Subject: Six-axis collaborative robot arm

Hello,

We sell automation equipment from a catalogue to small machine shops, test labs and technical colleges. They want a six-axis collaborative robot arm to tend machines and move parts for one shift a day, with people beside it and no fence. We expect to sell 500 a year. It is a middle-priced product: cost matters, but not ahead of accuracy.

It must carry 10 kg, with the load's centre 100 mm off the tool face, and reach 1,350 mm from the shoulder axis to the last wrist axis. Every axis should turn through at least 300° and reach 130°/s. Repeatability should be ±0.1 mm. The last two wrist joints have to get in beside a chuck, so their barrels may be no more than 90 mm across. Two people carry the arm to its place: 45 kg at most. It needs IP54, and no cable outside that can snag. Contact with people must stay within ISO/TS 15066.

If power fails, the arm must stay where it is. A stop must not depend on software, nor make the gripper drop its part. Someone who is trapped must be freed quickly.

Tools fit ISO 9409-1-50-4-M6. Grippers plug into an eight-pin M8 socket and need 24 V at 0.7 A, four digital lines and two analogue inputs. Our pedestals have four M16 bolts on a 200 mm circle, with two 8 mm pins on the same circle, halfway between bolts.

The controller and pendant are ours. They talk CAN and give 48 V: 500 W in steady work, 20 A for a few seconds, on outputs that can be switched separately and backed by a battery.

We have machining and assembly in house, and the usual suppliers for sheet metal, welding, castings, forgings, extrusions, plastics, rubber, composites, printing, electronics, finishing and drive components.

Regards,
Product management

## Design

**What the load asks of each axis**

I start with the arm stretched level and the wrist turned to its worst pose. The load hangs 194 mm from the fifth axis (94 to the tool face, 100 beyond it). With the 102.5 mm between the fourth and sixth axes, that puts it √(102.5² + 194²) = 219 mm from the fourth. From the shoulder it is 647.5 + 600 + 219 = 1,467 mm, so 98 N gives 144 N·m. I estimate 131 N·m more for the arm's own weight, 275 in all. The elbow sees 98 × 0.819 = 80 N·m, and about 118 with the forearm and wrist. The fourth axis holds about 23 N·m and the fifth about 19.5.

The accuracy target picks the gearing. A planetary reducer with one arcminute of play moves the tool 0.4 mm at 1,350 mm, and on the vertical base axis gravity doesn't take that play up. I use strain wave gears, 100 to 1, with a crossed roller bearing on the output. Taking 65% efficiency:

- Base and shoulder: size 32, with a 5.6 N·m motor. 5.6 × 100 × 0.65 = 364 N·m, so the gear's average limit of 281 governs, against 275 needed.
- Elbow: size 25, 2.4 N·m. The motor gives 156, the gear allows 140, and 118 is needed.
- Fourth axis: size 17, 0.5 N·m. The motor governs at 32, against 23.
- Fifth and sixth: a short-cup size 17, 0.42 N·m. They give 27, against 19.5 at the fifth.

The base axis lifts nothing, but it swings the whole arm, and sharing the shoulder's unit saves a set of parts. Its bearing also carries the overturning moment, which the gear's maker must confirm.

**Folding, and a thin wrist**

With upper arm and forearm in one plane, the elbow can't turn 300°. At 150° each way the centre lines are 30° apart; 85 mm from the elbow that is 2 × 85 × sin 15° = 44 mm, while the two tube radii add up to 103.5. So the forearm runs 129 mm to one side, which leaves about 20 mm between the rubber bands as the tubes pass.

Each joint is a cartridge in a T-shaped housing. From the output come flange, gear, frameless motor, rear bearing, brake, encoders and drive board, with the other link on the housing's branch. Motors in the base with belts would lighten the elbow, but belts stretch and would have to pass two turning joints, so I keep a motor at each axis.

A closed size 17 gear has an 84 mm flange. It makes a 93 mm housing, 98.8 mm over the cap's rim, which breaks the 90 mm limit. The open kind with a short cup is 70 mm across and fits a 75 mm housing, 80.6 mm over the rim. In return I must seal it and carry the wave generator's thrust myself: a sealed 6706 bearing sits in a plate, which an O-ring presses onto the gear.

**Pieces at 500 a year**

In a 162 mm barrel a 5 mm wall is only 12% of the solid bar, so milling housings from billet makes mostly chips. Pressure die casting can't easily form the cored T, and its tools are dear for 500 of each. The six housings and the forearm bend are gravity die cast in A356 round sand cores, then machined at their ends. The base is sand cast.

The long links are drawn 6061 tube, 124 × 5 and 83 × 4.5 mm, turned at the ends, bonded onto machined seats and clamped by radial screws while the epoxy cures. In the upper tube's reduced shoulder end, 122.9 over 114 mm, 275 N·m gives 275,000 / 47,300 = 5.8 MPa before the screw holes. The forearm's elbow end, 81.6 over 75.6 mm, bears more: 204,000 / 14,000 = 14.6 MPa at its gear's peak. Five times that at the countersunk holes is 73, against about 95 for 6061-T6 in fatigue. The diameters are there for stiffness.

Output flanges are turned from 7075, because radial screws thread into them. These draw the next link's lip tight, and friction carries the torque. At the shoulder twelve M5 should grip about 750 N·m at the mean fit, against a gear peak of 433; that needs a test. Motor shafts are C45, sleeves 6061. The blue caps are injection moulded in PC-ABS, with 1.5° of draft and three screws each.

For IP54, foam gaskets lie under the caps and the base cover. At each turning seam a silicone band presses an acetal ring on the housing's machined end, and also hides the radial screws.

**Wires, stops and brakes**

The wires run through the hollow output shafts. The largest bundle is about 4.6 mm thick, in an 18 mm bore. Slip rings would allow endless turning, which nobody asks for, and would add wear and noise on the CAN pair. Loose fine-stranded PTFE wires twist instead: about 920°/m in the two largest joints, where I reckon the wire bears 1,430. They have a braid only where they lie still, in the two tubes and next to them.

I bring in three 48 V lines. One feeds the motor bridges, one the brakes and gate drivers, one the logic and the tool. A stop cuts the first two, so the drives die and springs close the brakes without firmware, while the gripper keeps its 24 V. The shoulder brake gives 4.5 × 100 = 450 N·m at the output against 275, the elbow's 240 against 118, and the wrist's 35 against 23 and 19.5. To free someone, the controller feeds the logic and brake lines alone, from a battery if need be, and releases one chosen brake.

Each joint has its own drive board, in two sizes. The large ones lie on an aluminium carrier that leads their heat into the housing. A magnetic ring on the motor shaft and another on the output shaft are read by chips on that board. The second shows the link's true angle, and together with motor current the pair reveals a collision.

**Putting it together**

Motor, gear and shaft are built on the bench and slide into the housing from the output end. Brake, encoder rings and board go in from the cap end. The arm then grows upward from the base, each link threaded with its own harness section. To renew a twisting section, one takes off the cap or caps over its boards, rolls back a band and undoes the radial screws; no bonded joint is opened. The elbow's section ends in a plug pair, so the forearm can be parted there.

**Against the brief**

- Payload: met on the average torque limits from the elbow on, but not shown at the shoulder, which has only 2% in hand on an estimated weight. That sum must be redone with weighed parts, and the arm lightened if it passes 281 N·m. The base bearing's tilting load is still to be confirmed.
- Reach: met, at 647.5 + 600 + 102.5 = 1,350 mm. An upper arm of 647 mm would leave it half a millimetre short.
- Travel: met, as each axis may turn ±175°, but not in every pose. Near the ends of the elbow's range the wrist would meet the upper arm, and the shoulder swings far below level only beside a pedestal hardly wider than the foot; at the very end the elbow meets even that one. There are no hard stops; the controller must keep the links off each other.
- Speed: the motors give 150°/s, and 180 in the wrist. Lifting 10 kg at full stretch at 130°/s takes 275 × 2.27 / 0.65 = 960 W, the whole 20 A, with nothing left for the motor's own losses or the other motors. I count that case as missed, and ask the buyer: may the controller slow such lifts? On 500 W it lifts at 68°/s at most, before the motor's own losses. Whether ordinary work stays within 500 W is to be tested.
- Wrist: met, 80.6 mm.
- Mass: met by sum, at 39.2 kg: castings 7.3, tubes, collars and tool flange 4.5, gears 12.7, motors and brakes 5.8, the joints' turned parts 5.7, and all the rest 3.2. The bought units' masses are estimates, and the wires and the boards' components aren't counted, so the arm is still to be weighed; 5.8 kg is left for them.
- Repeatability and IP54: to be tested.
- Contact limits: missed at full speed. At 150°/s and full stretch the load moves at 2.62 × 1.467 = 3.84 m/s and carries 74 J, against about 1.6 J in ISO/TS 15066 for a blow on the chest. Beside people the controller must keep speed and force within safety-rated limits, to be worked out and measured; full speed needs a safety scanner that finds nobody in reach, or near enough to get there before the arm stops.
- No cable outside along the arm: met.
- Holding without power, stopping without software, gripper supply through a stop: met by the circuit and brake ratings. Freeing someone quickly is to be tested: it works only through the drive boards, as there is no mechanical release, so a joint whose board is dead stays locked. That case is missed: each brake must get a hand release that can be reached from outside. If the controller is dead, a battery box that comes with the arm takes its place on the base socket, feeds the same two lines and asks over CAN for the chosen brake. As a freed shoulder would drop on the person, each board shorts its motor's windings while the joint sinks, and someone must still take the arm's weight before the brake is let go; a label on the box says so, and a second comes with the arm, to go beside the controller's release button.
- Tool and pedestal: met, with 0.8 A at 24 V and all the lines on the M8 socket, and 17 mm holes for the M16 bolts, with reamed 8 mm holes for the pins halfway between them.
- One shift a day: to be tested. At 2000 rpm the gears' life ratings are 178, 87, 31 and 16 N·m, so constant work at full load and stretch overworks the shoulder, elbow and fifth axis. A larger gear wouldn't fit these housings. I'd ask the buyer whether the controller may ration such work.
- Price: not costed; that takes quotes for the gears, motors and castings.

Three weak spots remain. The short-cup gear's sizes and ratings need its maker's confirmation. And at the loosest fit the fourth axis's screws grip only about 33 N·m of a 70 N·m peak. A dowel takes the rest, 37 N·m at 42.5 mm, or 870 N. One of 3 mm, 4 mm deep in the flange, would press its hole with about 500 MPa, where 7075 yields. So it is 4 mm thick and sits 6 mm deep: 870 / (4 × 6) = 36 MPa on average, and six times that at the hole's mouth, as the pin tilts, or about 220. That joint is still the first I'd test.

The fifth and sixth axes fail the same sum. Their eight M3 may grip next to nothing at the loosest fit, which leaves the dowel 37 N·m at 34 mm, or 1,090 N. It is 3 mm thick and 3 mm deep: 121 MPa on average, and seven times that at the mouth. It must become 4 mm thick and 4.5 mm deep, for about 360 MPa there.

**An arm not yet safe to stand beside**

What is still open isn't in the model that follows, nor are the battery box and the two labels, which have yet to be designed. The contact limits hold up the arm's release, as do that box, the brakes' hand release, the last two axes' dowels, the shoulder's load and the open tests, above all that of freeing someone, and the gear maker's confirmations; slower lifts and rationed work wait for the buyer's answer.

design.py (build123d, millimetres) builds the pieces and their assembly, and ends with product, the parts list, where each made piece names the folder of its shop programs. Its other words: bodies: what moves as one, the first standing still; joins: how the copies of a body hold; joints: a tree, each at 0 in the pose drawn; couples: gears, screws, belts and cables; order: each copy with the way it comes from, and how far; show: about six seconds of the product at work; stands: false if it is held, hung or bolted down; mounted: what a wall, door or bench holds; yearly: how many are made in a year; spec: the ratings, loads, sizes and flows of such a product; drives: what moves each axis; tools: tool points with their payload; harnesses: wires and cables with their ends, holds and runs, cut to length; tolerances: datums, sizes and fits that matter, by piece. Part 1 of 3:

FILE: design.py
"""Six-axis collaborative arm, 10 kg payload, 1350 mm from J2 to J6 when stretched. The controller and its pendant are a unit of their own."""
import functools
import math
from collections import defaultdict
from types import SimpleNamespace as Sizes

from build123d import *


# ---------------------------------------------------------------- axes

SHOULDER_HEIGHT = 163  # bench to J2
SHOULDER_OFFSET = 199  # J1 to the upper arm
UPPER_ARM = 647.5  # J2 to J3
ELBOW_OFFSET = 129  # upper arm back to the forearm
FOREARM = 600  # J3 to J4
WRIST_OFFSET = 128  # forearm to J5
WRIST_LENGTH = 102.5  # J4 to J6
TOOL_LENGTH = 94  # J5 to the tool face
POSE = (-38, 45.8, -117.4, 43.6, -1, -1.5)  # from the arm standing straight up
TRAVEL = 175  # each way, on every axis
SOCKET_BEARING = 45  # the way that the base's socket points
PAYLOAD, PAYLOAD_OFFSET = 10, 100  # kg, and how far its centre lies off the tool face
RATIO, EFFICIENCY = 100, 0.65  # of the gears
POLES = 20  # of every motor
BUS_VOLTS = 48

# ---------------------------------------------------------------- shared sizes

PITCH = {2.5: 0.45, 3: 0.5, 4: 0.7, 5: 0.8, 6: 1, 8: 1, 20: 1.5}  # M8 and M20 are the sockets' fine threads
CLEARANCE = {2.5: 2.9, 3: 3.4, 4: 4.5, 5: 5.5}
CAP_HEAD = {2.5: 4.5, 3: 5.5, 4: 7, 5: 8.5}  # ISO 4762
BUTTON_HEAD = {2.5: (4.7, 1.4), 3: (5.7, 1.65), 4: (7.6, 2.2)}  # ISO 7380
SUNK_HEAD = 2.24  # ISO 10642, in diameters
SUNK_BELOW = 0.2  # countersunk heads lie this far under a round face
POST_FLATS = {2.5: 4.5, 3: 5.5, 4: 7}
POST_STUD = {2.5: 5, 3: 6, 4: 8}
PLAY = 0.1  # of a made spigot in its bore
FLANGE_PLAY = 0.01  # the least of an output flange in its link's lip, as H7/g6: the radial screws must draw the lip tight onto it
K5 = 0.01  # how tight a bearing's turning ring sits, and how loose a ring that slides
PRESS = 0.04  # an output shaft over its seat
STRETCH = 2  # a rubber band's bore under its seat
BOND = 0.05  # of every bonded seat
LEAD_IN = 0.5
EDGE = 0.3
WIRE_EDGE = 0.8  # radius of the mouths that moving wires pass

SLANT = 14  # of the caps' rims
CAP_DRAFT = 1.5
NOTCH_EDGE = 1.2
CAP_SCREWS = (60, 180, 300)  # round the axis, from the branch
GASKET, GASKET_SEATED, GASKET_WIDE = 2, 1.35, 3  # closed-cell EPDM foam, squeezed by a third
SEAM, SEAM_PLAY = 2, 0.3  # housing to next link, and what the band leaves of it
SLIDING_RING = Sizes(t=1.6, inset=0.8, squeeze=0.3)  # a step in the band presses it on the housing's end face
SADDLE_SHIFT = 1.37  # of the shallow saddle at a housing's output end, toward the branch, in depths of its relief
RIM_BEAD = ((-0.3, -4.5), (1.4, -1.2), (1.4, -0.7), (-0.3, -0.3))  # the two small housings flare toward their caps: how proud, at heights from the cap's rim
BRANCH_EDGE = 1  # the chamfer that marks the seam at the wrist collar
BOARD_T = 1.6
BOARD_POSTS = (0, 120, 240)
BRAKE_SCREWS = (90, 210, 330)
CLOCKED = 180  # where dowels and set screws stand
SLEEVE_DOWEL, SLEEVE_DOWEL_DEPTH = (3, 6), 3.5
MOTOR_LEADS, BRAKE_LEADS = 270, 90  # where they leave, from the branch
HEAD_T, HEAD_GAP = 1, 0.5  # encoder read heads
RING = Sizes(h=4.5, lip=0.8, shaft=6, hub=4.2, screw=(2.5, 4))  # encoder rings, down from their faces: each stops on its shaft's end
FLAT_DEPTH = 0.5  # of the flats that drive the brake disc
SHAFT_COLLAR = Sizes(over=1, w=3, gap=1)  # on each output shaft, a gap short of the steady bearing, which it keeps in its seat
GEAR_PILOT = 2  # how far it stands out of a gear's output

# The nylon P-clips on the output flanges: the bundle that each holds, its distance from the axis, its screw, and the post that it stands on
SHOULDER_CLIP = Sizes(name="Cable clip", d=4, r=52, thread=4, post=0)
ELBOW_CLIP = Sizes(name="Elbow cable clip", d=3, r=40, thread=3, post=25)
TOOL_CLIP = Sizes(name="Tool cable clip", d=2, thread=2.5, post=8, turn=250)  # on one of the tool board's screws, turned toward that board's plug
CLIP_W = 10  # width of the band
CLIP_T = 1.2  # thickness of the band
CLIP_BEND = 1  # inner radius of the upper leg's bend
CLIP_HX = 10.5  # from the cable's axis to the screw
CLIP_END = 15.5  # from the cable's axis to the legs' end

# What lies behind the motor, in two families
LARGE = Sizes(name="Large", bearing="6805", journal=25, bearing_d=37, bearing_w=7, shoulder=28.5, washer=1.7, washer_t=0.4, end_wall=11,
              tube_d=20, tube_bore=18, tube_seat=14, tube_fit="H6", steady=Sizes(name="6704", d=27, w=4, grams=(3.4, 2.5)), thread=3,
              motor_ring=50, output_ring=34, ring_grams=(46, 19), head=Sizes(name="iC-MU150", side=5, pole=1.5, pairs=32, tracks=3.6),
              post=35, post_r=41.5, board_d=92, board_hole=14, guide=Sizes(bore=11.4, under=3, top=5, arm=6, tongue=(5, 2.4, 15), screw=12), branch_post=15)
SMALL = Sizes(name="Small", bearing="6802", journal=15, bearing_d=24, bearing_w=5, shoulder=16.2, washer=1.1, washer_t=0.3, end_wall=7.5,
              tube_d=10, tube_bore=8, tube_seat=6.5, tube_fit="H7", steady=Sizes(name="6700", d=15, w=4, grams=(1.1, 0.8)), thread=2.5,
              motor_ring=34, output_ring=23.5, ring_grams=(24, 12), head=Sizes(name="iC-MU200", side=7, pole=2, pairs=16, tracks=4),
              post=24, post_r=24, board_d=56, board_hole=7.5, guide=Sizes(bore=6, under=2.5, top=4, arm=5, tongue=(3.5, 1.8, 9), screw=10), branch_post=8)
# The large boards lie on a gap pad on an aluminium carrier, which leads the bridge's heat into the sleeve and the housing
CARRIER = Sizes(bore=74, hole=53, rim=76, pilot=1.5, room=26.5, screws=(60, 180, 300), screw=35, grip=29, trough=(81, 12, 4.5), pad=13.5, window=(14, 24))
GAP_PAD = Sizes(bore=54, d=68, t=1, seated=0.8)
# The gear of J5 and J6 is the open kind with a short cup, as the closed one is wider than their housings
SHORT_CUP = Sizes(pitch_d=43.2, l=12.5, wall=0.6, teeth=5, boss=27, boss_l=1.5, below=0.5)
# Its input runs in a sealed bearing that takes the wave generator's thrust, 45 N either way. The outer ring lies between the plate's lip and a cover,
# the inner ring between the shaft's collar and the wave generator's shoulder
FRONT_BEARING = Sizes(name="6706", bore=30, d=37, w=4, collar=32, lip=1, lip_d=35, proud=0.2, grams=(4.6, 3.4))
BEARING_COVER = Sizes(d=49.5, t=2.5, recess=50, pcd=42.5, count=4, screw=(2.5, 6))
PLATE_SEAL = Sizes(bore=51, cord=1.5, seated=1.2)  # an O-ring under the sleeve's step presses the plate onto the gear, and shuts the grease in

# Each brake holds 1.4 times what arm and payload ask of its joint, or more, and stops it under the gear's repeated peak torque
SHOULDER_BRAKE = Sizes(name="Shoulder", rear=LARGE, d=72, l=22, pcd=64, screw=30, nm=4.5, watts=10, grams=(450, 45), leads=50)
LARGE_BRAKE = Sizes(name="Large", rear=LARGE, d=72, l=22, pcd=64, screw=30, nm=2.4, watts=7, grams=(440, 45), leads=39)
SMALL_BRAKE = Sizes(name="Small", rear=SMALL, d=42, l=12, pcd=36, screw=16, nm=0.35, watts=3, grams=(85, 10), leads=30)
BRAKES = (SHOULDER_BRAKE, LARGE_BRAKE, SMALL_BRAKE)


def joint_size(name, rear, brake, shell, cap, gear, motor, flange, sleeve):
    """One size of joint. Its axis is z, toward the cap; the branch leaves along +x at z = 0."""
    j = Sizes(name=name, rear=rear, brake=brake, cap=cap, gear=gear, motor=motor, flange=flange, sleeve=sleeve, **vars(shell))
    j.lip_z, j.band_z = j.end - SEAM, j.end - j.band
    j.screw_z = (j.lip_z + j.band_z) / 2
    j.gear_z = j.end + LEAD_IN + gear.thread + gear.flange_t
    j.seat_z = j.gear_z + sleeve.flange_t
    j.output_z = j.gear_z - gear.nose
    j.floor_z = j.output_z - flange.floor
    j.recess_z = j.output_z - GEAR_PILOT - 0.3
    j.mouth_z = j.recess_z - rear.tube_seat - 1
    j.input_z = j.gear_z + gear.depth + gear.stub
    j.body_z = j.gear_z + gear.depth + (FRONT_BEARING.lip + FRONT_BEARING.w + BEARING_COVER.t if gear.open else 1)
    j.rotor_z = j.body_z + motor.coil - 1 if gear.open else j.input_z + 1.5
    j.stack_z = j.rotor_z + 2
    j.coil_z = j.stack_z + motor.stack + motor.coil
    j.bearing_z = j.coil_z + 1.5
    j.back_z = j.bearing_z + rear.end_wall
    j.foot_z = j.back_z - CARRIER.pilot * (rear is LARGE)
    j.board_z = j.back_z + rear.post
    j.ring_z = j.board_z - HEAD_T - HEAD_GAP
    j.shaft_z = j.ring_z - RING.shaft
    j.rim_z = cap.rim + cap.lap - GASKET_SEATED / math.cos(math.radians(SLANT))
    j.post_z = cap.top - cap.notch_depth - cap.wall
    return j


SHOULDER = joint_size(
    "Shoulder", LARGE, SHOULDER_BRAKE,
    Sizes(d=162, wall=5, end=-90, band=18, lip_d=158.5, seat_l=12, blend=4, saddle=(-67, 21, 0.35), speed=150),
    Sizes(rim=63, top=121, top_d=157, edge=12, lip=3.8, lip_h=9, lap=7, play=0.8, wall=2.6, screw_r=69, thread=4, notch=14, notch_depth=10, posts=(40, 60, 40)),
    Sizes(size=32, open=False, d=147, flange_t=11, pcd=132, count=12, thread=5, screw=25, body=115, depth=32.5, stub=7, nose=25, bore=36, shaft=44, out_d=97, out_pcd=72,
          out_count=12, out_thread=5, in_d=54, in_pcd=45, in_thread=4, rated=178, average=281, peak=433, grams=(3060, 900, 400)),
    Sizes(d=100, stack=40, coil=6, gap_d=75, bore=62, rim=2.5, slots=24, nm=5.6, rpm=2500, amps=27, gauge=12, leads=70, hub_l=38, screw=45, grams=(1020, 410)),
    Sizes(d=145, collar=151, floor=9, out_screw=16, count=12, thread=5, screw=16, dowel=(4, 12), clip=SHOULDER_CLIP),
    Sizes(d=121, motor_d=107, flange_t=5))
ELBOW = joint_size(
    "Elbow", LARGE, LARGE_BRAKE,
    Sizes(d=128, wall=4.5, end=-68, band=13, lip_d=124.5, seat_l=10, blend=3, saddle=(-33, 30, 0.35), speed=150),
    Sizes(rim=47.5, top=94, top_d=123, edge=9, lip=3.8, lip_h=8, lap=6, play=0.8, wall=2.5, screw_r=53.5, thread=4, notch=12, notch_depth=9, posts=(25, 50, 25)),
    Sizes(size=25, open=False, d=115, flange_t=9, pcd=102, count=12, thread=4, screw=20, body=90, depth=27.5, stub=7, nose=21, bore=29, shaft=35, out_d=76, out_pcd=57,
          out_count=12, out_thread=4, in_d=42, in_pcd=35.5, in_thread=3, rated=87, average=140, peak=204, grams=(1428, 420, 200)),
    Sizes(d=85, stack=23, coil=5.5, gap_d=63, bore=51, rim=2.2, slots=18, nm=2.4, rpm=2500, amps=15, gauge=14, leads=65, hub_l=25, screw=30, grams=(464, 191)),
    Sizes(d=113, collar=118, floor=6, out_screw=12, count=12, thread=4, screw=12, dowel=(4, 12), clip=ELBOW_CLIP),
    Sizes(d=94, motor_d=92, flange_t=4))
WRIST = joint_size(
    "Wrist", SMALL, SMALL_BRAKE,
    Sizes(d=93, wall=4, end=-55, band=11, lip_d=90, seat_l=8, blend=3, saddle=(-27, 17, 0.35), speed=180),
    Sizes(rim=33, top=63, top_d=90, edge=7, lip=2.9, lip_h=5, lap=3.5, play=0.7, wall=2, screw_r=39, thread=2.5, notch=8, notch_depth=7, posts=(20, 35, 20)),
    Sizes(size=17, open=False, d=84, flange_t=7, pcd=74, count=12, thread=3, screw=16, body=64, depth=28.5, stub=7, nose=20, bore=19, shaft=24, out_d=54, out_pcd=40,
          out_count=12, out_thread=3, in_d=32, in_pcd=25.5, in_thread=3, rated=31, average=51, peak=70, grams=(680, 200, 100)),
    Sizes(d=60, stack=10, coil=4.5, gap_d=43, bore=33, rim=1.8, slots=18, nm=0.5, rpm=3000, amps=3.4, gauge=18, leads=44, hub_l=15, screw=20, grams=(140, 54)),
    Sizes(d=81, collar=85, floor=5, out_screw=10, count=12, thread=3, screw=10, dowel=(4, 10), clip=None),
    Sizes(d=68, motor_d=66, flange_t=3))
HAND = joint_size(
    "Hand", SMALL, SMALL_BRAKE,
    Sizes(d=75, wall=3.5, end=-46, band=10.5, lip_d=72, seat_l=8, blend=2, saddle=(-25, 19, 0.2), speed=180),
    Sizes(rim=28.5, top=58, top_d=72, edge=5, lip=2.8, lip_h=4.5, lap=3, play=0.7, wall=1.8, screw_r=31, thread=2.5, notch=7, notch_depth=5, posts=(20, 30, 20)),
    Sizes(size=17, open=True, d=70, flange_t=10, pcd=64, count=8, thread=3, screw=20, body=54, depth=4.5, stub=4, nose=22, bore=14, shaft=17, out_d=45, out_pcd=34,
          out_count=8, out_thread=3, in_d=27, in_pcd=21, in_thread=2.5, rated=16, average=27, peak=37, grams=(245, 155, 65)),
    Sizes(d=50, stack=14, coil=4, gap_d=35, bore=26, rim=1.6, slots=18, nm=0.42, rpm=3800, amps=4.4, gauge=20, leads=43, hub_l=21, screw=25, grams=(126, 50)),
    Sizes(d=65, collar=68, floor=5, out_screw=10, count=8, thread=3, screw=8, dowel=(3, 6), clip=None),
    Sizes(d=58, motor_d=55, flange_t=3))
JOINT_SIZES = (SHOULDER, ELBOW, WRIST, HAND)
BEARING_COVER.z = HAND.body_z - BEARING_COVER.t
FRONT_BEARING.z = BEARING_COVER.z - FRONT_BEARING.w


def peak_amps(j):
    """What the motor takes at the gear's repeated peak torque, where the drive limits it."""
    return j.motor.amps * j.gear.peak / (j.motor.nm * RATIO * EFFICIENCY)


BASE = Sizes(d=233, t=17.5, pcd=200, hole=17, pin=8, room=146, gasket_d=153, cover_d=168, cover_t=2, cover_pcd=160, boss_w=36, boss_top=44, boss_r=115, socket_z=27, seat=50)
BASE_SOCKET = Sizes(thread=20, tail=12, flats=27, hex_l=9, barrel=18, barrel_l=5, poles=7)
COLLAR = Sizes(d=163, seat=103, top=118, edge=5, spigot=135, foot=84, bore=123, pcd=146, count=12, port=109, dowel=(4, 12))  # along the upper arm, from J2
UPPER_TUBE = Sizes(d=124, wall=5, bore=115.4, lip_d=121.2, start=87, end=562.5, band=11, count=12, hold_pitch=125.2)
FOREARM_TUBE = Sizes(d=83, wall=4.5, bore=75.6, lip_d=81.6, start=70, end=540, band=11, ring_d=92, count=12, hold_pitch=110)
TUBE_SPIGOT, SPIGOT_WALL = 36, 5.5  # of a casting that is bonded into a tube
TUBE_SCREW = (3, 8)
BEND = Sizes(d=127, end_d=86, wall=5, port_seat=6)
WRIST_COLLAR = Sizes(end=-81.5, edge=8, floor=4, spigot=58, bore=50, pcd=66, count=8, dowel=(3, 6))
TOOL = Sizes(d=75, shoulder=-87.5, rim=63, rim_play=0.02, recess=31.5, recess_l=11, pcd=50, pin=6, sink=7,  # ISO 9409-1-50-4-M6
             room=58, ledge=-79, socket_z=-74, socket_r=36.5, board_d=55, board_pcd=47, board_flat=19)


def housing_size(name, j, kind, d, shoulder, throat, mate, port=None):
    """A T housing. Its branch is a socket for the next joint's flange, a spigot for a tube, or a face for a collar. A port is (thread, place along the branch)."""
    h = Sizes(name=name, joint=j, kind=kind, d=d, shoulder=shoulder, throat=throat, mate=mate, port=port, stock=2 if j.rear is LARGE else 1.5)
    if kind == "socket":
        h.offset = shoulder - mate.band_z
        h.tip, h.tip_d, h.bore, h.bore_from = h.offset + mate.lip_z, mate.lip_d, mate.flange.d, h.offset + mate.floor_z - 1.5
    elif kind == "spigot":
        h.tip, h.tip_d, h.bore, h.bore_from = shoulder + TUBE_SPIGOT, mate.bore - PLAY, round(mate.bore - 2 * SPIGOT_WALL), shoulder - 4
    else:
        h.tip, h.tip_d, h.bore, h.bore_from = shoulder, d, mate.spigot, shoulder - (20 if j.rear is LARGE else 11)
    return h


BASE_HOUSING = housing_size("Base housing", SHOULDER, "socket", 160, SHOULDER_OFFSET + SHOULDER.band_z, 150, SHOULDER, port=(3, 88))
SHOULDER_HOUSING = housing_size("Shoulder housing", SHOULDER, "face", 160, COLLAR.seat, 150, COLLAR)
ELBOW_HOUSING = housing_size("Elbow housing", ELBOW, "spigot", 123, UPPER_ARM - UPPER_TUBE.end, 114, UPPER_TUBE, port=(4, 73))
WRIST_HOUSING = housing_size("First wrist housing", WRIST, "spigot", 86, FOREARM - FOREARM_TUBE.end, 78, FOREARM_TUBE)
SWIVEL_HOUSING = housing_size("Second wrist housing", HAND, "face", 73.5, WRIST_OFFSET + WRIST_COLLAR.end, 65, WRIST_COLLAR)
HAND_HOUSING = housing_size("Third wrist housing", HAND, "socket", 73.5, WRIST_LENGTH + HAND.band_z, 62, HAND)
HOUSINGS = (BASE_HOUSING, SHOULDER_HOUSING, ELBOW_HOUSING, WRIST_HOUSING, SWIVEL_HOUSING, HAND_HOUSING)

# ---------------------------------------------------------------- features

UP = (Align.CENTER, Align.CENTER, Align.MIN)
DOWN = (Align.CENTER, Align.CENTER, Align.MAX)
BRANCH = Plane(origin=(0, 0, 0), x_dir=(0, 0, 1), z_dir=(1, 0, 0)).location  # z along a housing's branch
OVER = Rot(180, 0, 0)


def rounded(radius):
    """Marks a corner of a profile as a radius; a plain number there is a chamfer."""
    return -radius


def half_section(profile, plane=Plane.XZ):
    """The sketch of a turned shape, from corners (diameter, z) or (diameter, z, chamfer)."""
    with BuildSketch(plane) as section:
        with BuildLine():
            Polyline(*[(d / 2, z) for d, z, *_ in profile], close=True)
        make_face()
        for d, z, size in (corner for corner in profile if len(corner) == 3):
            corner = section.vertices().sort_by_distance((d / 2, z, 0))[0]
            if size > 0:
                chamfer(corner, size)
            else:
                fillet(corner, -size)
    return section.sketch


def ring(bore, d, z0, z1):
    return [(bore, z0), (d, z0), (d, z1), (bore, z1)]


def slanted(z):
    """The plane of a cap's rim, which rises toward the branch."""
    return Plane(Pos(0, 0, z) * Rot(0, -SLANT, 0))


def rim_outline(d):
    """A round of diameter d, as the slanted plane cuts it."""
    return dict(x_radius=d / 2 / math.cos(math.radians(SLANT)), y_radius=d / 2)


def spaced(count, start=None):
    """Even angles, which straddle +x unless a start is given."""
    return [(180 / count if start is None else start) + k * 360 / count for k in range(count)]


def on_face(pcd, angles, z, facing=1):
    return [Rot(0, 0, a) * Pos(pcd / 2, 0, z) * (OVER if facing < 0 else Location()) for a in angles]


def on_round(d, angles, z):
    return [Rot(0, 0, a) * Pos(d / 2, 0, z) * Rot(0, 90, 0) for a in angles]


def holes(places, d, depth, thread=0, through=True, sink=0, counterbore=None, reamed=False):
    """A pattern of holes. Each place lies in a hole's mouth, with z pointing out."""
    return Sizes(places=places, d=d, depth=depth, thread=thread, through=through, sink=sink, counterbore=counterbore, reamed=reamed,
                 drilled=depth + (0 if through else 1.6 * PITCH[thread] if thread else 0.6 * reamed))


def tapped(places, thread, depth, through=False, sink=0):
    return holes(places, thread - PITCH[thread], depth, thread, through, sink)


def dowel_hole(pcd, z, facing, dowel, depth, through=False):
    """The reamed hole in a screw circle that clocks one piece on the next"""
    return holes(on_face(pcd, [CLOCKED], z, facing), dowel[0], depth, through=through, reamed=True)


def countersunk(places, thread, depth):
    return holes(places, CLEARANCE[thread], depth, sink=SUNK_HEAD * thread + 2 * SUNK_BELOW)


def moved(pattern, frame):
    return Sizes(**{**vars(pattern), "places": [frame * place for place in pattern.places]})


def drill(*patterns):
    """Cuts patterns of holes into the part that is being built."""
    above = 0.2
    for h in patterns:
        with BuildPart() as cutter, Locations((0, 0, above)):
            Cylinder((h.thread or h.d) / 2, h.depth + above, align=DOWN)
            if h.drilled > h.depth:
                Cylinder(h.d / 2 - 0.1 * h.reamed, h.drilled + above, align=DOWN)
            if h.sink:
                Cone(0, h.sink / 2 + above, h.sink / 2 + above, align=DOWN)
            if h.counterbore:
                Cylinder(h.counterbore[0] / 2, h.counterbore[1] + above, align=DOWN)
        with Locations(*h.places):
            add(cutter.part, mode=Mode.SUBTRACT)


def socket_holes(j):
    """The radial screw holes in the lip that takes a joint's output flange"""
    return countersunk(on_round(j.lip_d, spaced(j.flange.count), j.screw_z), j.flange.thread, (j.lip_d - j.flange.d) / 2 + 0.5)


def cut_dowel_slot(j, frame=Location()):
    """The slot in that lip which clocks the flange"""
    with BuildSketch(Plane(frame * on_round(j.flange.d - 1, [0], j.lip_z)[0])) as slot:
        SlotCenterToCenter(2 * (j.lip_z - j.screw_z), j.flange.dowel[0] + 0.1)
    extrude(slot.sketch, amount=(j.lip_d - j.flange.d) / 2 + 1, mode=Mode.SUBTRACT)


# ---------------------------------------------------------------- housings

@functools.cache
def housing_skin(name, stock=0):
    """Barrel and branch with their blend, solid; with stock, as cast."""
    h = next(h for h in HOUSINGS if h.name == name)
    j, (crest, drop, relief) = h.joint, h.joint.saddle
    with BuildPart() as skin:
        with Locations((0, 0, j.end - stock)):
            Cylinder(j.d / 2, j.cap.top - j.end + 20, align=UP)
        with BuildSketch(Plane.YZ):
            Circle(h.d / 2)
        extrude(amount=h.tip + stock)
        fillet(skin.edges().filter_by(GeomType.BSPLINE), j.blend)
        if j is HAND:
            for proud, z in RIM_BEAD:
                with BuildSketch(slanted(j.cap.rim + z)):
                    Ellipse(**rim_outline(j.d + 2 * proud))
            loft(ruled=True)
        split(bisect_by=slanted(j.rim_z + stock), keep=Keep.BOTTOM)
        with BuildPart(mode=Mode.SUBTRACT):  # the saddle, which runs out toward the branch
            sweep_r = (j.d ** 2 / 4 + drop ** 2) / (2 * drop)
            with BuildSketch(Plane.XZ):
                with Locations((0, crest - sweep_r)):
                    Circle(sweep_r)
                with Locations((0.39 * j.d, 0)):
                    Rectangle(j.d, 4 * j.d, align=(Align.MAX, Align.CENTER), mode=Mode.INTERSECT)
            extrude(amount=j.d, both=True)
            with Locations((SADDLE_SHIFT * relief, 0, 0)):
                Cylinder(j.d / 2 - relief, 6 * j.d, mode=Mode.SUBTRACT)
    return skin.part


def post_holes(j):
    """The threads in the three lugs that carry the cap's posts"""
    places = [on_face(2 * j.cap.screw_r, [a], j.post_z - length)[0] for a, length in zip(CAP_SCREWS, j.cap.posts)]
    return tapped(places, j.cap.thread, POST_STUD[j.cap.thread] + 1.2)


def lug_face(j):
    return 13 if j.rear is LARGE else 7


def housing_room(h, prints=5):
    """What the sand core leaves free: barrel and branch, less the gear's seat and the three lugs"""
    j, stock = h.joint, h.stock
    seat_top, inner = j.seat_z + j.seat_l, j.d - 2 * j.wall
    mouth = h.bore if h.kind == "spigot" else h.bore - 2 * stock
    flare = [(h.throat, h.bore_from - (h.throat - mouth) / 2), (mouth, h.bore_from)] if h.throat > mouth else []
    lug_d, root = 10 if j.rear is LARGE else 6, [rounded(3)] * (j is not HAND)
    with BuildPart() as room:
        revolve(half_section([(0, 0), (h.throat, 0), *flare, (mouth, h.tip + prints), (0, h.tip + prints)], Plane.ZX), Axis.X)
        with Locations((0, 0, seat_top)):
            Cylinder(j.d / 2, j.d, align=DOWN, mode=Mode.SUBTRACT)
        revolve(half_section([(0, j.end - prints), (j.gear.d - 2 * stock, j.end - prints), (j.gear.d - 2 * stock, j.seat_z - stock, 2), (j.sleeve.d - 2 * stock, j.seat_z - stock),
                              (j.sleeve.d - 2 * stock, seat_top), (inner, seat_top, *root), (inner, j.rim_z + j.d / 8 + prints), (0, j.rim_z + j.d / 8 + prints)]), Axis.Z)
        for place in post_holes(j).places:
            with BuildSketch(Plane(place * Pos(lug_d, 0, 1))):
                SlotCenterToCenter(2 * lug_d, lug_d)
            extrude(amount=-1.7 * lug_d, mode=Mode.SUBTRACT)
    return room.part


def seat_holes(j):
    return tapped(on_face(j.gear.pcd, spaced(j.gear.count), j.seat_z, -1), j.gear.thread, j.seat_l, through=True)


def seat_dowel_hole(j):
    return dowel_hole(j.gear.pcd, j.seat_z, -1, SLEEVE_DOWEL, SLEEVE_DOWEL_DEPTH)


def spigot_holes(tube, z):
    """Radial threads in a spigot that a tube slides over"""
    return tapped(on_round(tube.bore - PLAY, spaced(tube.count), z), TUBE_SCREW[0], SPIGOT_WALL + 1, through=True)


def branch_holes(h):
    if h.kind == "socket":
        return moved(socket_holes(h.mate), BRANCH * Pos(0, 0, h.offset))
    if h.kind == "spigot":
        return moved(spigot_holes(h.mate, h.shoulder + h.mate.band / 2), BRANCH)
    return moved(tapped(on_face(h.mate.pcd, spaced(h.mate.count), h.shoulder), *((5, 12) if h.mate is COLLAR else (3, 7))), BRANCH)


def branch_dowel_hole(h):
    return moved(dowel_hole(h.mate.pcd, h.shoulder, 1, h.mate.dowel, h.mate.dowel[1] / 2), BRANCH)


def port_hole(h):
    return moved(tapped(on_round(h.d, [0], h.port[1]), h.port[0], 2 * h.joint.wall, through=True), BRANCH)


def make_housing(h):
    j = h.joint
    with BuildPart() as housing:
        add(housing_skin(h.name))
        add(housing_room(h), mode=Mode.SUBTRACT)
        revolve(half_section([(0, j.end), (j.gear.d + 0.6, j.end), (j.gear.d + 0.6, j.seat_z), (j.sleeve.d, j.seat_z, LEAD_IN),
                              (j.sleeve.d, j.seat_z + j.seat_l + 1), (0, j.seat_z + j.seat_l + 1)]), Axis.Z, mode=Mode.SUBTRACT)  # the cartridge's seat
        if h.kind != "face":
            lead_in = (LEAD_IN,) * (h.kind == "spigot")
            revolve(half_section([(h.d + 4, h.shoulder), (h.d + 4, h.tip + 1), (h.bore - 6, h.tip + 1), (h.bore - 6, h.tip), (h.tip_d, h.tip, *lead_in), (h.tip_d, h.shoulder)], Plane.ZX),
                    Axis.X, mode=Mode.SUBTRACT)
        if h.kind != "spigot":
            revolve(half_section([(0, h.bore_from), (h.bore, h.bore_from), (h.bore, h.tip, LEAD_IN), (h.d, h.tip), (h.d, h.tip + 1), (0, h.tip + 1)], Plane.ZX), Axis.X, mode=Mode.SUBTRACT)
        if h.kind == "socket":
            cut_dowel_slot(h.mate, BRANCH * Pos(0, 0, h.offset))
        if h.mate is WRIST_COLLAR:
            revolve(half_section([(h.d - 2 * BRANCH_EDGE, h.tip), (h.d + 2, h.tip - BRANCH_EDGE - 1), (h.d + 2, h.tip)], Plane.ZX), Axis.X, mode=Mode.SUBTRACT)
        with Locations(*post_holes(j).places):
            Cylinder(lug_face(j) / 2, j.d / 4, align=UP, mode=Mode.SUBTRACT)
        drill(seat_holes(j), seat_dowel_hole(j), post_holes(j), branch_holes(h))
        if h.kind == "face":
            drill(branch_dowel_hole(h))
        if h.port:
            drill(port_hole(h))
    return housing.part


# ---------------------------------------------------------------- caps, gaskets, bands

def cap_dome(j, wall=0):
    """The drafted cup of a cap, solid; with a wall, its inside."""
    c = j.cap
    with BuildPart() as dome:
        foot_d = c.top_d + 2 * c.top * math.tan(math.radians(CAP_DRAFT))
        revolve(half_section([(0, 0), (foot_d - 2 * wall, 0), (c.top_d - 2 * wall, c.top - wall, rounded(c.edge - wall)), (0, c.top - wall)]), Axis.Z)
        with BuildSketch(Plane.XY.offset(c.top - c.notch_depth - wall)):  # the screws' notches
            with Locations(*on_face(2 * c.screw_r + c.notch, CAP_SCREWS, 0)):
                SlotCenterToCenter(c.notch, c.notch + 1.6 * wall)
        extrude(amount=c.notch_depth + wall + 1, taper=-2, mode=Mode.SUBTRACT)
        if not wall:
            fillet(dome.edges(Select.NEW), NOTCH_EDGE)
    return dome.part


def cap_skin(j):
    c, lip_d = j.cap, j.d + 2 * j.cap.lip
    with BuildPart() as skin:
        for d, z in ((lip_d, -1), (lip_d - 0.05 * c.lip_h, c.lip_h)):  # the lip
            with BuildSketch(slanted(c.rim + z)):
                Ellipse(**rim_outline(d))
        loft(ruled=True)
        for less, rise in ((0, 0), (0.5, 0.55), (1.6, 1.1), (2.7, 1.9), (3.8, 3.2)):  # its shoulder, in widths of the lip
            with BuildSketch(slanted(c.rim + c.lip_h + rise * c.lip)):
                Ellipse(**rim_outline(lip_d - 0.05 * c.lip_h - less * c.lip))
        loft()
        add(cap_dome(j))
        split(bisect_by=slanted(c.rim), keep=Keep.TOP)
    return skin.part


def cap_room(j):
    with BuildPart() as room:
        for d, z in ((j.d + 2 * j.cap.play + 0.05 * j.cap.lip_h, -2), (j.d + 2 * j.cap.play, j.cap.lap)):  # the rebate over the housing and gasket
            with BuildSketch(slanted(j.cap.rim + z)):
                Ellipse(**rim_outline(d))
        loft(ruled=True)
        add(cap_dome(j, j.cap.wall))
    return room.part


def cap_holes(j):
    return holes(on_face(2 * j.cap.screw_r, CAP_SCREWS, j.cap.top - j.cap.notch_depth), CLEARANCE[j.cap.thread], j.cap.wall)


def make_cap(j):
    with BuildPart() as cap:
        add(cap_skin(j))
        add(cap_room(j), mode=Mode.SUBTRACT)
        drill(cap_holes(j))
    return cap.part


def make_gasket(j):
    with BuildPart() as gasket:
        with BuildSketch():
            Ellipse(**rim_outline(j.d))
            Ellipse(**rim_outline(j.d - 2 * GASKET_WIDE), mode=Mode.SUBTRACT)
        extrude(amount=GASKET)
    return gasket.part


def band_profile(lip_d, d, z0, z1, groove=0):
    # A band has the bore that it is moulded with, and the outside that it shows when fitted; stretched on, it stands up to 1 mm prouder
    line = [(d, z0 + groove - 0.6), (d - 1.2, z0 + groove), (d, z0 + groove + 0.6)] if groove else []
    return [(lip_d - STRETCH, z0), (d, z0, EDGE), *line, (d, z1, EDGE), (lip_d - STRETCH, z1)]


def joint_band_profile(j):
    """It stands on the link's shoulder, and its step presses the sliding ring, which its skirt grips."""
    skirt, step_z = j.d - 2 * SLIDING_RING.inset - STRETCH, j.end - SLIDING_RING.t + SLIDING_RING.squeeze
    outside = band_profile(j.lip_d, j.d + 0.4, j.band_z, j.end - SEAM_PLAY, groove=5 * (j is SHOULDER or j is WRIST))[:-1]
    return [*outside, (skirt, j.end - SEAM_PLAY), (skirt, step_z), (j.lip_d - STRETCH, step_z)]


UPPER_BAND = band_profile(UPPER_TUBE.lip_d, UPPER_TUBE.d + 0.8, UPPER_TUBE.end - UPPER_TUBE.band, UPPER_TUBE.end)
FOREARM_RING = [(FOREARM_TUBE.lip_d - STRETCH, 0), (FOREARM_TUBE.ring_d, 0, rounded(2)), (FOREARM_TUBE.ring_d, FOREARM_TUBE.band, rounded(2)),
                (FOREARM_TUBE.lip_d - STRETCH, FOREARM_TUBE.band)]


def make_band(profile):
    with BuildPart() as band:
        revolve(half_section(profile), Axis.Z)
    return band.part


def sliding_ring_profile(j):
    return ring(j.flange.collar + 0.2, j.d - 2 * SLIDING_RING.inset, j.end - SLIDING_RING.t, j.end)


def make_sliding_ring(j):  # the seam's face seal: it slides, greased, on the housing's machined end
    with BuildPart() as sliding_ring:
        revolve(half_section(sliding_ring_profile(j)), Axis.Z)
    return sliding_ring.part


# ---------------------------------------------------------------- turned pieces of the joints

def sleeve_profile(j):
    g, m, r, s = j.gear, j.motor, j.rear, j.sleeve
    stator_z, washer_z = j.stack_z + m.stack, j.bearing_z + r.bearing_w + r.washer
    coil_d, lip_d = m.d - 2 * m.rim + 1.6, 0.8 * r.bearing_d
    pilot = [(CARRIER.bore - PLAY, j.foot_z), (CARRIER.bore - PLAY, j.back_z, EDGE)] * (r is LARGE)
    return [(g.body, j.gear_z, LEAD_IN), (g.d, j.gear_z, EDGE), (g.d, j.seat_z, EDGE), (s.d - PLAY, j.seat_z), (s.d - PLAY, j.body_z + 2),
            (s.motor_d, j.body_z + 2 + (s.d - s.motor_d) / 2), (s.motor_d, j.foot_z, LEAD_IN), *pilot, (lip_d, j.back_z), (lip_d, washer_z), (r.bearing_d + 0.02, washer_z),
            (r.bearing_d + 0.02, j.bearing_z, LEAD_IN), (coil_d, j.bearing_z), (coil_d, stator_z), (m.d + BOND, stator_z), (m.d + BOND, j.body_z, LEAD_IN), (g.body, j.body_z)]


def sleeve_holes(j):
    r, b = j.rear, j.brake
    return Sizes(flange=holes(on_face(j.gear.pcd, spaced(j.gear.count), j.gear_z, -1), CLEARANCE[j.gear.thread], j.sleeve.flange_t),
                 dowel=dowel_hole(j.gear.pcd, j.gear_z, -1, SLEEVE_DOWEL, j.sleeve.flange_t, through=True),
                 brake=tapped(on_face(b.pcd, BRAKE_SCREWS, j.back_z), r.thread, b.screw - b.l + 0.8),
                 drive=tapped(on_face(2 * r.post_r, CARRIER.screws if r is LARGE else BOARD_POSTS, j.foot_z), r.thread, POST_STUD[r.thread] + 0.8))


def lead_notch(j):
    """The way out for the motor's leads: it runs outward from radius r, down to z."""
    wide = 14 if j.rear is LARGE else 10
    lead_r = j.motor.d / 2 - j.motor.rim - (1.8 if j.rear is LARGE else 0.9)
    return Sizes(wide=wide, corner=0.3 * wide, lead_r=lead_r, r=lead_r - 0.3 * wide, z=j.coil_z - 1)


def make_motor_sleeve(j):
    notch = lead_notch(j)
    with BuildPart() as sleeve:
        revolve(half_section(sleeve_profile(j)), Axis.Z)
        with BuildSketch(Plane(on_face(2 * notch.r, [MOTOR_LEADS], notch.z)[0])):
            RectangleRounded(30, notch.wide, notch.corner, align=(Align.MIN, Align.CENTER))
        extrude(amount=j.back_z - notch.z, mode=Mode.SUBTRACT)
        drill(*vars(sleeve_holes(j)).values())
    return sleeve.part


def steady_z(j):
    """Where the bearing lies that steadies the output shaft in the motor shaft's hub."""
    return j.input_z + j.motor.hub_l - 4 - j.rear.steady.w


def shaft_foot_z(j):
    """Where the rim ends that centres the motor shaft on the wave generator."""
    return FRONT_BEARING.z + FRONT_BEARING.proud if j.gear.open else j.input_z - 2.5


def motor_shaft_profile(j):
    g, m, r, f = j.gear, j.motor, j.rear, FRONT_BEARING
    rim_d, hub_z, end_d, bore = max(g.in_d + 4, m.bore + 3), j.input_z + m.hub_l, r.journal - 0.2, r.tube_d + 1
    rim = [(rim_d, shaft_foot_z(j), EDGE), (rim_d, j.rotor_z)]
    if g.open:
        rim = [(f.bore + K5, shaft_foot_z(j), EDGE), (f.bore + K5, f.z + f.w), (f.collar, f.z + f.w), (f.collar, j.rotor_z)]
    seat_d, stop_z, mouth = r.steady.d - K5, steady_z(j) + r.steady.w, max(g.bore, r.steady.d + 1)
    return [(g.in_d, shaft_foot_z(j), EDGE), *rim, (m.bore - BOND, j.rotor_z), (m.bore - BOND, hub_z, EDGE),
            (r.shoulder, hub_z), (r.shoulder, j.bearing_z), (r.journal + K5, j.bearing_z), (r.journal + K5, j.bearing_z + r.bearing_w), (end_d, j.bearing_z + r.bearing_w + 0.6),
            (end_d, j.shaft_z, EDGE), (bore, j.shaft_z), (bore, stop_z + 0.5), (r.steady.d - 2, stop_z + 0.5), (r.steady.d - 2, stop_z), (seat_d, stop_z),
            (seat_d, steady_z(j)), (mouth, steady_z(j) - (mouth - seat_d) / 2), (mouth, j.input_z), (g.in_d, j.input_z)]


def motor_shaft_holes(j):
    return holes(on_face(j.gear.in_pcd, spaced(6), j.input_z + j.motor.hub_l), CLEARANCE[j.gear.in_thread] - 0.2, j.motor.hub_l)


def across_flats(r):
    return r.journal - 0.2 - 2 * FLAT_DEPTH


def make_motor_shaft(j):
    with BuildPart() as shaft:
        revolve(half_section(motor_shaft_profile(j)), Axis.Z)
        with Locations(*on_face(across_flats(j.rear), (0, 180), j.back_z)):
            Box(2, j.rear.journal, j.shaft_z - j.back_z, align=(Align.MIN, Align.CENTER, Align.MIN), mode=Mode.SUBTRACT)
        drill(motor_shaft_holes(j))
    return shaft.part


def bearing_plate_profile():
    j, f, c = HAND, FRONT_BEARING, BEARING_COVER
    d, gear_back, rim_z = j.gear.body - 0.03, j.gear_z + j.gear.depth, j.body_z - PLATE_SEAL.seated
    return [(f.lip_d, gear_back), (d, gear_back), (d, rim_z, EDGE), (c.recess, rim_z), (c.recess, c.z), (f.d + K5, c.z, EDGE), (f.d + K5, f.z), (f.lip_d, f.z)]


BEARING_PLATE_HOLES = tapped(on_face(BEARING_COVER.pcd, spaced(BEARING_COVER.count), BEARING_COVER.z), BEARING_COVER.screw[0], FRONT_BEARING.w + FRONT_BEARING.lip, through=True)
BEARING_COVER_HOLES = countersunk(on_face(BEARING_COVER.pcd, spaced(BEARING_COVER.count), BEARING_COVER.t), BEARING_COVER.screw[0], BEARING_COVER.t)


def make_bearing_plate():
    """Lies on the open gear; with its O-ring and its sealed bearing it keeps the grease from the motor."""
    with BuildPart() as plate:
        revolve(half_section(bearing_plate_profile()), Axis.Z)
        drill(BEARING_PLATE_HOLES)
    return plate.part


def make_bearing_cover():
    """Shuts the front bearing's outer ring into the plate; its bore passes over the rotor."""
    with BuildPart() as cover:
        add(make_flat_ring(FRONT_BEARING.lip_d, BEARING_COVER.d, BEARING_COVER.t))
        drill(BEARING_COVER_HOLES)
    return cover.part


def output_flange_profile(j):
    g, f, r = j.gear, j.flange, j.rear
    top, hub_d = j.end - LEAD_IN, r.tube_d + 8
    return [(r.tube_bore, j.mouth_z, rounded(WIRE_EDGE)), (hub_d, j.mouth_z, LEAD_IN), (hub_d, j.floor_z), (f.d - FLANGE_PLAY, j.floor_z, LEAD_IN), (f.d - FLANGE_PLAY, j.lip_z),
            (f.collar, j.lip_z, EDGE), (f.collar, top), (g.body + 1, top, LEAD_IN), (g.body + 1, j.output_z), (g.shaft + 8, j.output_z, EDGE), (g.shaft + 8, j.recess_z),
            (r.tube_d, j.recess_z, EDGE), (r.tube_d, j.mouth_z + 1), (r.tube_bore, j.mouth_z + 1)]


def dowel_depth(j):
    """How deep the clocking pin sits in the flange; it ends half a millimetre inside the lip."""
    return j.flange.dowel[1] - (j.lip_d - j.flange.d) / 2 + 0.5


def output_flange_holes(j):
    g, f = j.gear, j.flange
    side, through = on_round(f.d - FLANGE_PLAY, spaced(f.count), j.screw_z), j.rear is SMALL
    depth = (f.d - g.body) / 2 if through else f.screw + SUNK_BELOW - (j.lip_d - f.d) / 2 + 1.6 * PITCH[f.thread]
    return Sizes(gear=holes(on_face(g.out_pcd, spaced(g.out_count), j.floor_z, -1), CLEARANCE[g.out_thread], f.floor),
                 side=tapped(side, f.thread, depth, through),
                 dowel=holes(on_round(f.d - FLANGE_PLAY, [0], j.screw_z), f.dowel[0], dowel_depth(j), through=False, reamed=True),
                 **({"clip": tapped([Pos(f.clip.r, CLIP_HX, j.floor_z) * OVER], f.clip.thread, f.floor, through=True)} if f.clip else {}))


def make_output_flange(j):
    with BuildPart() as flange:
        revolve(half_section(output_flange_profile(j)), Axis.Z)
        drill(*vars(output_flange_holes(j)).values())
    return flange.part


def shaft_collar_z(j):
    """Where the output shaft's collar begins and ends."""
    top = steady_z(j) - SHAFT_COLLAR.gap
    return top - SHAFT_COLLAR.w, top


def output_shaft_profile(j):
    r, foot, end = j.rear, j.mouth_z + 1, j.ring_z - RING.lip
    collar_d, (below, above) = r.tube_d + SHAFT_COLLAR.over, shaft_collar_z(j)
    return [(r.tube_bore, foot, EDGE), (r.tube_d + PRESS, foot, EDGE), (r.tube_d + PRESS, below), (collar_d, below), (collar_d, above), (r.tube_d - K5, above),
            (r.tube_d - K5, end, EDGE), (r.tube_bore, end, EDGE)]


def make_output_shaft(j):
    """The cable tube, which takes the output's angle back to its encoder."""
    with BuildPart() as shaft:
        revolve(half_section(output_shaft_profile(j)), Axis.Z)
    return shaft.part


def board_holes(r):
    return holes(on_face(2 * r.post_r, BOARD_POSTS, BOARD_T), r.thread + 0.2, BOARD_T)


def make_drive_board(r):
    with BuildPart() as board:
        with BuildSketch():
            Circle(r.board_d / 2)
            Circle(r.board_hole / 2, mode=Mode.SUBTRACT)
        extrude(amount=BOARD_T)
        drill(board_holes(r))
    return board.part


# The carrier's z = 0 is the sleeve's back, on which the brake stands.
CARRIER_PROFILE = [(CARRIER.bore, -CARRIER.pilot, EDGE), (LARGE.board_d, -CARRIER.pilot, EDGE), (LARGE.board_d, LARGE.post), (CARRIER.rim, LARGE.post),
                   (CARRIER.rim, LARGE.post - GAP_PAD.seated), (CARRIER.hole, LARGE.post - GAP_PAD.seated), (CARRIER.hole, CARRIER.room), (CARRIER.bore, CARRIER.room)]
TROUGH_Z = LARGE.post - CARRIER.trough[2]
CARRIER_TROUGHS = [(a + CARRIER.pad, a + 120 - CARRIER.pad) for a in BOARD_POSTS]  # under the terminals' pins; they leave three pads for the board
CARRIER_HOLES = Sizes(
    sleeve=holes(on_face(2 * LARGE.post_r, CARRIER.screws, TROUGH_Z), CLEARANCE[LARGE.thread], TROUGH_Z + CARRIER.pilot, counterbore=(6, TROUGH_Z + CARRIER.pilot - CARRIER.grip)),
    board=tapped(on_face(2 * LARGE.post_r, BOARD_POSTS, LARGE.post), LARGE.thread, POST_STUD[LARGE.thread] + 0.8))


def make_drive_carrier():
    (pcd, wide, deep), (window_w, window_h) = CARRIER.trough, CARRIER.window
    with BuildPart() as carrier:
        revolve(half_section(CARRIER_PROFILE), Axis.Z)
        with BuildSketch(Plane.XY.offset(TROUGH_Z)):
            for start, end in CARRIER_TROUGHS:
                SlotArc(Edge.make_circle(pcd / 2, start_angle=start, end_angle=end), wide)
        extrude(amount=deep, mode=Mode.SUBTRACT)
        with Locations(*on_face(2 * LARGE.post_r, (MOTOR_LEADS, BRAKE_LEADS), -CARRIER.pilot)):  # windows for the leads
            Box(window_w, window_w, window_h, align=UP, mode=Mode.SUBTRACT)
        drill(*vars(CARRIER_HOLES).values())
    return carrier.part


def make_flat_ring(bore, d, t):
    with BuildPart() as flat_ring:
        with BuildSketch():
            Circle(d / 2)
            Circle(bore / 2, mode=Mode.SUBTRACT)
        extrude(amount=t)
    return flat_ring.part


def guide_hole(r):
    return holes(on_face(2 * r.post_r, BOARD_POSTS[1:2], r.guide.top), r.thread + 0.2, r.guide.top)


def make_cable_guide(r):
    """Lines the board's hole, and has a tongue for the trunk's tie; its arm bridges the parts to one of the board's screws. It stands on the board's top."""
    g, bush_d, collar_d = r.guide, r.board_hole - 0.2, r.board_hole + 2
    wide, thick, high = g.tongue
    with BuildPart() as guide:
        with BuildSketch(Plane.XY.offset(g.under).rotated((0, 0, BOARD_POSTS[1]))):
            SlotCenterPoint((r.post_r / 2, 0), (r.post_r, 0), g.arm)
            Circle(r.board_hole / 2 + 0.5, mode=Mode.SUBTRACT)
        extrude(amount=g.top - g.under)
        revolve(half_section([(g.bore, -BOARD_T, rounded(EDGE)), (bush_d, -BOARD_T), (bush_d, 0), (collar_d, 0), (collar_d, g.top), (g.bore, g.top, rounded(WIRE_EDGE))]), Axis.Z)
        with BuildSketch(Plane.XY.offset(g.under)):
            with Locations(((g.bore + thick) / 2 + 0.2, 0)):
                SlotOverall(wide, thick, rotation=90)
        extrude(amount=high - g.under, taper=1)
        with Locations(*guide_hole(r).places):
            Cylinder(g.arm / 2, g.top, align=DOWN)
        drill(guide_hole(r))
    return guide.part

# ---------------------------------------------------------------- base

BASE_NECK, BASE_TOP = SHOULDER_HEIGHT + SHOULDER.band_z, SHOULDER_HEIGHT + SHOULDER.lip_z
BASE_BORE_FROM = SHOULDER_HEIGHT + SHOULDER.floor_z - 1.5
COVER_Z = BASE.cover_t + 2.5  # the cover and its screw heads lie inside the mounting face
COVER_SCREWS = spaced(6)
BASE_HOLES = Sizes(
    bolts=holes(on_face(BASE.pcd, spaced(4), 0, -1), BASE.hole, BASE.t),
    pins=holes(on_face(BASE.pcd, (90, 270), 0, -1), BASE.pin, BASE.t, reamed=True),
    cover=tapped(on_face(BASE.cover_pcd, COVER_SCREWS, COVER_Z, -1), 3, 7),
    lip=moved(socket_holes(SHOULDER), Pos(0, 0, SHOULDER_HEIGHT)),
    socket=tapped(on_round(2 * BASE.boss_r, [0], BASE.socket_z), BASE_SOCKET.thread, BASE_SOCKET.tail + 3),
    way=holes(on_round(2 * BASE.boss_r, [0], BASE.socket_z), BASE_SOCKET.thread - PITCH[BASE_SOCKET.thread], BASE.boss_r - BASE.room / 2 + 2),
    earth=tapped(on_face(BASE.room - 10, [35], 24, -1), 4, 9))
BASE_FILLET = 3


def base_room(beyond=1):
    """The cored hollow, with the lug for the earth wire"""
    with BuildPart() as room:
        revolve(half_section([(0, -beyond), (BASE.room, -beyond), (BASE.room, BASE_BORE_FROM - 3), (BASE.room - 6, BASE_BORE_FROM), (BASE.room - 6, BASE_TOP + beyond),
                              (0, BASE_TOP + beyond)]), Axis.Z)
        with BuildSketch(Plane(BASE_HOLES.earth.places[0] * Pos(5, 0, 0))):
            SlotCenterToCenter(10, 12)
        extrude(amount=-16, mode=Mode.SUBTRACT)
    return room.part


def base_boss(stock=0):
    with BuildPart() as boss:
        with BuildSketch(Plane.XY.offset(2)):
            with Locations((BASE.boss_r + stock, 0)):
                Rectangle(BASE.boss_r, BASE.boss_w, align=(Align.MAX, Align.CENTER))
        extrude(amount=BASE.boss_top - 2)
        fillet(boss.edges().filter_by(Axis.X).group_by(Axis.Z)[-1], 4)
    return boss.part


def make_base():  # the casting's draft on plate and neck isn't drawn
    with BuildPart() as base:
        revolve(half_section([(0, 0), (BASE.d, 0), (BASE.d, BASE.t, rounded(1)), (SHOULDER.d, BASE.t, rounded(BASE_FILLET)), (SHOULDER.d, BASE_NECK),
                              (SHOULDER.lip_d, BASE_NECK), (SHOULDER.lip_d, BASE_TOP), (0, BASE_TOP)]), Axis.Z)
        add(base_boss())
        add(base_room(), mode=Mode.SUBTRACT)
        revolve(half_section([(0, BASE_BORE_FROM - 3), (SHOULDER.flange.d, BASE_BORE_FROM - 3), (SHOULDER.flange.d, BASE_TOP, LEAD_IN), (SHOULDER.d, BASE_TOP),
                              (SHOULDER.d, BASE_TOP + 1), (0, BASE_TOP + 1)]), Axis.Z, mode=Mode.SUBTRACT)
        Cylinder(BASE.cover_d / 2 + 0.3, COVER_Z, align=UP, mode=Mode.SUBTRACT)
        Cylinder(BASE.gasket_d / 2 + 0.3, COVER_Z + GASKET_SEATED, align=UP, mode=Mode.SUBTRACT)
        with Locations(*BASE_HOLES.socket.places):  # the socket's seat
            Cylinder(BASE.seat / 2, 5, align=UP, mode=Mode.SUBTRACT)
        cut_dowel_slot(SHOULDER, Pos(0, 0, SHOULDER_HEIGHT))
        drill(*vars(BASE_HOLES).values())
    return base.part


COVER_HOLES = holes(on_face(BASE.cover_pcd, COVER_SCREWS, 0, -1), CLEARANCE[3], BASE.cover_t)


def make_base_cover():
    with BuildPart() as cover:
        Cylinder(BASE.cover_d / 2, BASE.cover_t, align=UP)
        drill(COVER_HOLES)
    return cover.part


# ---------------------------------------------------------------- upper arm and forearm, along z from their joints

COLLAR_SCREW_Z = (UPPER_TUBE.start + COLLAR.seat) / 2
COLLAR_PROFILE = [(UPPER_TUBE.bore, COLLAR.foot, LEAD_IN), (COLLAR.spigot - PLAY, COLLAR.foot, LEAD_IN), (COLLAR.spigot - PLAY, COLLAR.seat), (COLLAR.d, COLLAR.seat, 1.5),
                  (COLLAR.d, COLLAR.top, rounded(COLLAR.edge)), (COLLAR.bore, COLLAR.top, LEAD_IN), (COLLAR.bore, UPPER_TUBE.start), (UPPER_TUBE.bore, UPPER_TUBE.start)]
COLLAR_HOLES = Sizes(
    face=holes(on_face(COLLAR.pcd, spaced(COLLAR.count), COLLAR.top), CLEARANCE[5], COLLAR.top - COLLAR.seat, counterbore=(9.5, 5.5)),
    dowel=dowel_hole(COLLAR.pcd, COLLAR.seat, -1, COLLAR.dowel, COLLAR.dowel[1] / 2 + 1),
    tube=countersunk(on_round(COLLAR.spigot - PLAY, spaced(UPPER_TUBE.count), COLLAR_SCREW_Z), 4, 6.5),
    port=tapped(on_round(COLLAR.d, [0], COLLAR.port), 4, 8))


def make_shoulder_collar():
    with BuildPart() as collar:
        revolve(half_section(COLLAR_PROFILE), Axis.Z)
        drill(*vars(COLLAR_HOLES).values())
    return collar.part


def upper_tube_profile():
    t = UPPER_TUBE
    inner, seat = t.d - 2 * t.wall, t.end - TUBE_SPIGOT - 1
    return [(inner, t.start), (COLLAR.bore - PLAY, t.start, LEAD_IN), (COLLAR.bore - PLAY, COLLAR.top), (t.d, COLLAR.top + LEAD_IN),
            (t.d, t.end - t.band), (t.lip_d, t.end - t.band), (t.lip_d, t.end), (t.bore, t.end, LEAD_IN), (t.bore, seat), (inner, seat - 1)]


UPPER_TUBE_HOLES = Sizes(
    collar=tapped(on_round(COLLAR.bore - PLAY, spaced(UPPER_TUBE.count), COLLAR_SCREW_Z), 4, UPPER_TUBE.wall + 0.5, through=True),
    elbow=countersunk(on_round(UPPER_TUBE.lip_d, spaced(UPPER_TUBE.count), UPPER_TUBE.end - UPPER_TUBE.band / 2), TUBE_SCREW[0], UPPER_TUBE.wall))


def make_upper_arm_tube():
    with BuildPart() as tube:
        revolve(half_section(upper_tube_profile()), Axis.Z)
        drill(*vars(UPPER_TUBE_HOLES).values())
    return tube.part


def forearm_tube_profile():
    t = FOREARM_TUBE
    inner, seat = t.d - 2 * t.wall, TUBE_SPIGOT + 1
    return [(t.bore, t.start, LEAD_IN), (t.lip_d, t.start), (t.lip_d, t.start + t.band), (t.d, t.start + t.band), (t.d, t.end - t.band), (t.lip_d, t.end - t.band), (t.lip_d, t.end),
            (t.bore, t.end, LEAD_IN), (t.bore, t.end - seat), (inner, t.end - seat - 1), (inner, t.start + seat + 1), (t.bore, t.start + seat)]


FOREARM_TUBE_HOLES = countersunk([place for z in (FOREARM_TUBE.start + FOREARM_TUBE.band / 2, FOREARM_TUBE.end - FOREARM_TUBE.band / 2)
                                  for place in on_round(FOREARM_TUBE.lip_d, spaced(FOREARM_TUBE.count), z)], TUBE_SCREW[0], FOREARM_TUBE.wall)


def make_forearm_tube():
    with BuildPart() as tube:
        revolve(half_section(forearm_tube_profile()), Axis.Z)
        drill(FOREARM_TUBE_HOLES)
    return tube.part


BEND_TO_TUBE = Pos(0, 0, -ELBOW_OFFSET) * BRANCH
BEND_MOUTHS = (ELBOW.flange.d - 4, WRIST_HOUSING.bore)  # as cored
BEND_STATIONS = (0, 30, 60, 90)


def bend_station(angle):
    """Plane and diameter of the forearm bend's section, 0 at the elbow and 90 at the tube. Its inner and outer lines are quarter ellipses."""
    c, s = math.cos(math.radians(angle)), math.sin(math.radians(angle))
    x, z = FOREARM_TUBE.start, ELBOW.band_z
    inner, outer = (Vector(x - (x - side * BEND.d / 2) * c, 0, z - (z + ELBOW_OFFSET - side * BEND.end_d / 2) * s) for side in (1, -1))
    across = (inner - outer).normalized()
    return Plane((inner + outer) / 2, x_dir=across, z_dir=across.cross(Vector(0, 1, 0))), (inner - outer).length


@functools.cache
def bend_skin():
    with BuildPart() as skin:
        for plane, d in map(bend_station, BEND_STATIONS):
            with BuildSketch(plane):
                Circle(d / 2)
        loft()
    return skin.part


def bend_room(prints=5):
    """The cored way through the bend; its wall thickens toward both mouths"""
    walls = ((BEND.d - BEND_MOUTHS[0]) / 2, BEND.wall, BEND.wall + 0.5, (BEND.end_d - BEND_MOUTHS[1]) / 2)
    with BuildPart() as room:
        for angle, wall in zip(BEND_STATIONS, walls):
            plane, d = bend_station(angle)
            crook = walls[0] + (walls[-1] - walls[0]) * angle / 90
            with BuildSketch(plane):
                with Locations(((wall - crook) / 2, 0)):
                    Circle((d - wall - crook) / 2)
        loft()
        with Locations((0, 0, ELBOW.band_z)):
            Cylinder(BEND_MOUTHS[0] / 2, ELBOW.band + prints, align=UP)
        with Locations(BEND_TO_TUBE * Pos(0, 0, FOREARM_TUBE.start)):
            Cylinder(BEND_MOUTHS[1] / 2, TUBE_SPIGOT + prints, align=UP)
    return room.part


def bend_holes():
    plane, d = bend_station(45)
    return Sizes(lip=socket_holes(ELBOW), tube=moved(spigot_holes(FOREARM_TUBE, FOREARM_TUBE.start + FOREARM_TUBE.band / 2), BEND_TO_TUBE),
                 port=tapped([plane.location * on_round(d - 0.6, [-8], 0)[0]], 3, 12, through=True))


def make_forearm_bend():
    t = FOREARM_TUBE
    with BuildPart() as bend:
        add(bend_skin())
        with Locations((0, 0, ELBOW.band_z)):
            Cylinder(ELBOW.lip_d / 2, ELBOW.lip_z - ELBOW.band_z, align=UP)
        with Locations(BEND_TO_TUBE * Pos(0, 0, t.start)):
            Cylinder((t.bore - PLAY) / 2, TUBE_SPIGOT, align=UP)
        chamfer(bend.faces().sort_by(Axis.X)[-1].edges(), LEAD_IN)
        add(bend_room(), mode=Mode.SUBTRACT)
        revolve(half_section([(0, ELBOW.floor_z - 1.5), (ELBOW.flange.d, ELBOW.floor_z - 1.5), (ELBOW.flange.d, ELBOW.lip_z, LEAD_IN), (ELBOW.d, ELBOW.lip_z),
                              (ELBOW.d, ELBOW.end), (0, ELBOW.end)]), Axis.Z, mode=Mode.SUBTRACT)
        cut_dowel_slot(ELBOW)
        with Locations(*bend_holes().port.places):
            Cylinder(BEND.port_seat / 2, 4, align=UP, mode=Mode.SUBTRACT)
        drill(*vars(bend_holes()).values())
    return bend.part


# ---------------------------------------------------------------- wrist collar and tool end

def wrist_collar_profile():
    j, c = WRIST, WRIST_COLLAR
    return [(c.bore, c.end - 2.5, LEAD_IN), (c.spigot - PLAY, c.end - 2.5, LEAD_IN), (c.spigot - PLAY, c.end), (j.d, c.end, rounded(c.edge)), (j.d, j.band_z, EDGE), (j.lip_d, j.band_z),
            (j.lip_d, j.lip_z), (j.flange.d, j.lip_z, LEAD_IN), (j.flange.d, j.floor_z - 1.5), (c.pcd + 7, j.floor_z - 1.5), (c.pcd + 7, c.end + c.floor), (c.bore, c.end + c.floor, LEAD_IN)]


WRIST_COLLAR_HOLES = holes(on_face(WRIST_COLLAR.pcd, spaced(WRIST_COLLAR.count), WRIST_COLLAR.end + WRIST_COLLAR.floor), CLEARANCE[3], WRIST_COLLAR.floor)
WRIST_COLLAR_DOWEL = dowel_hole(WRIST_COLLAR.pcd, WRIST_COLLAR.end + WRIST_COLLAR.floor, 1, WRIST_COLLAR.dowel, WRIST_COLLAR.floor, through=True)


def make_wrist_collar():
    with BuildPart() as collar:
        revolve(half_section(wrist_collar_profile()), Axis.Z)
        cut_dowel_slot(WRIST)
        drill(WRIST_COLLAR_HOLES, WRIST_COLLAR_DOWEL, socket_holes(WRIST))
    return collar.part
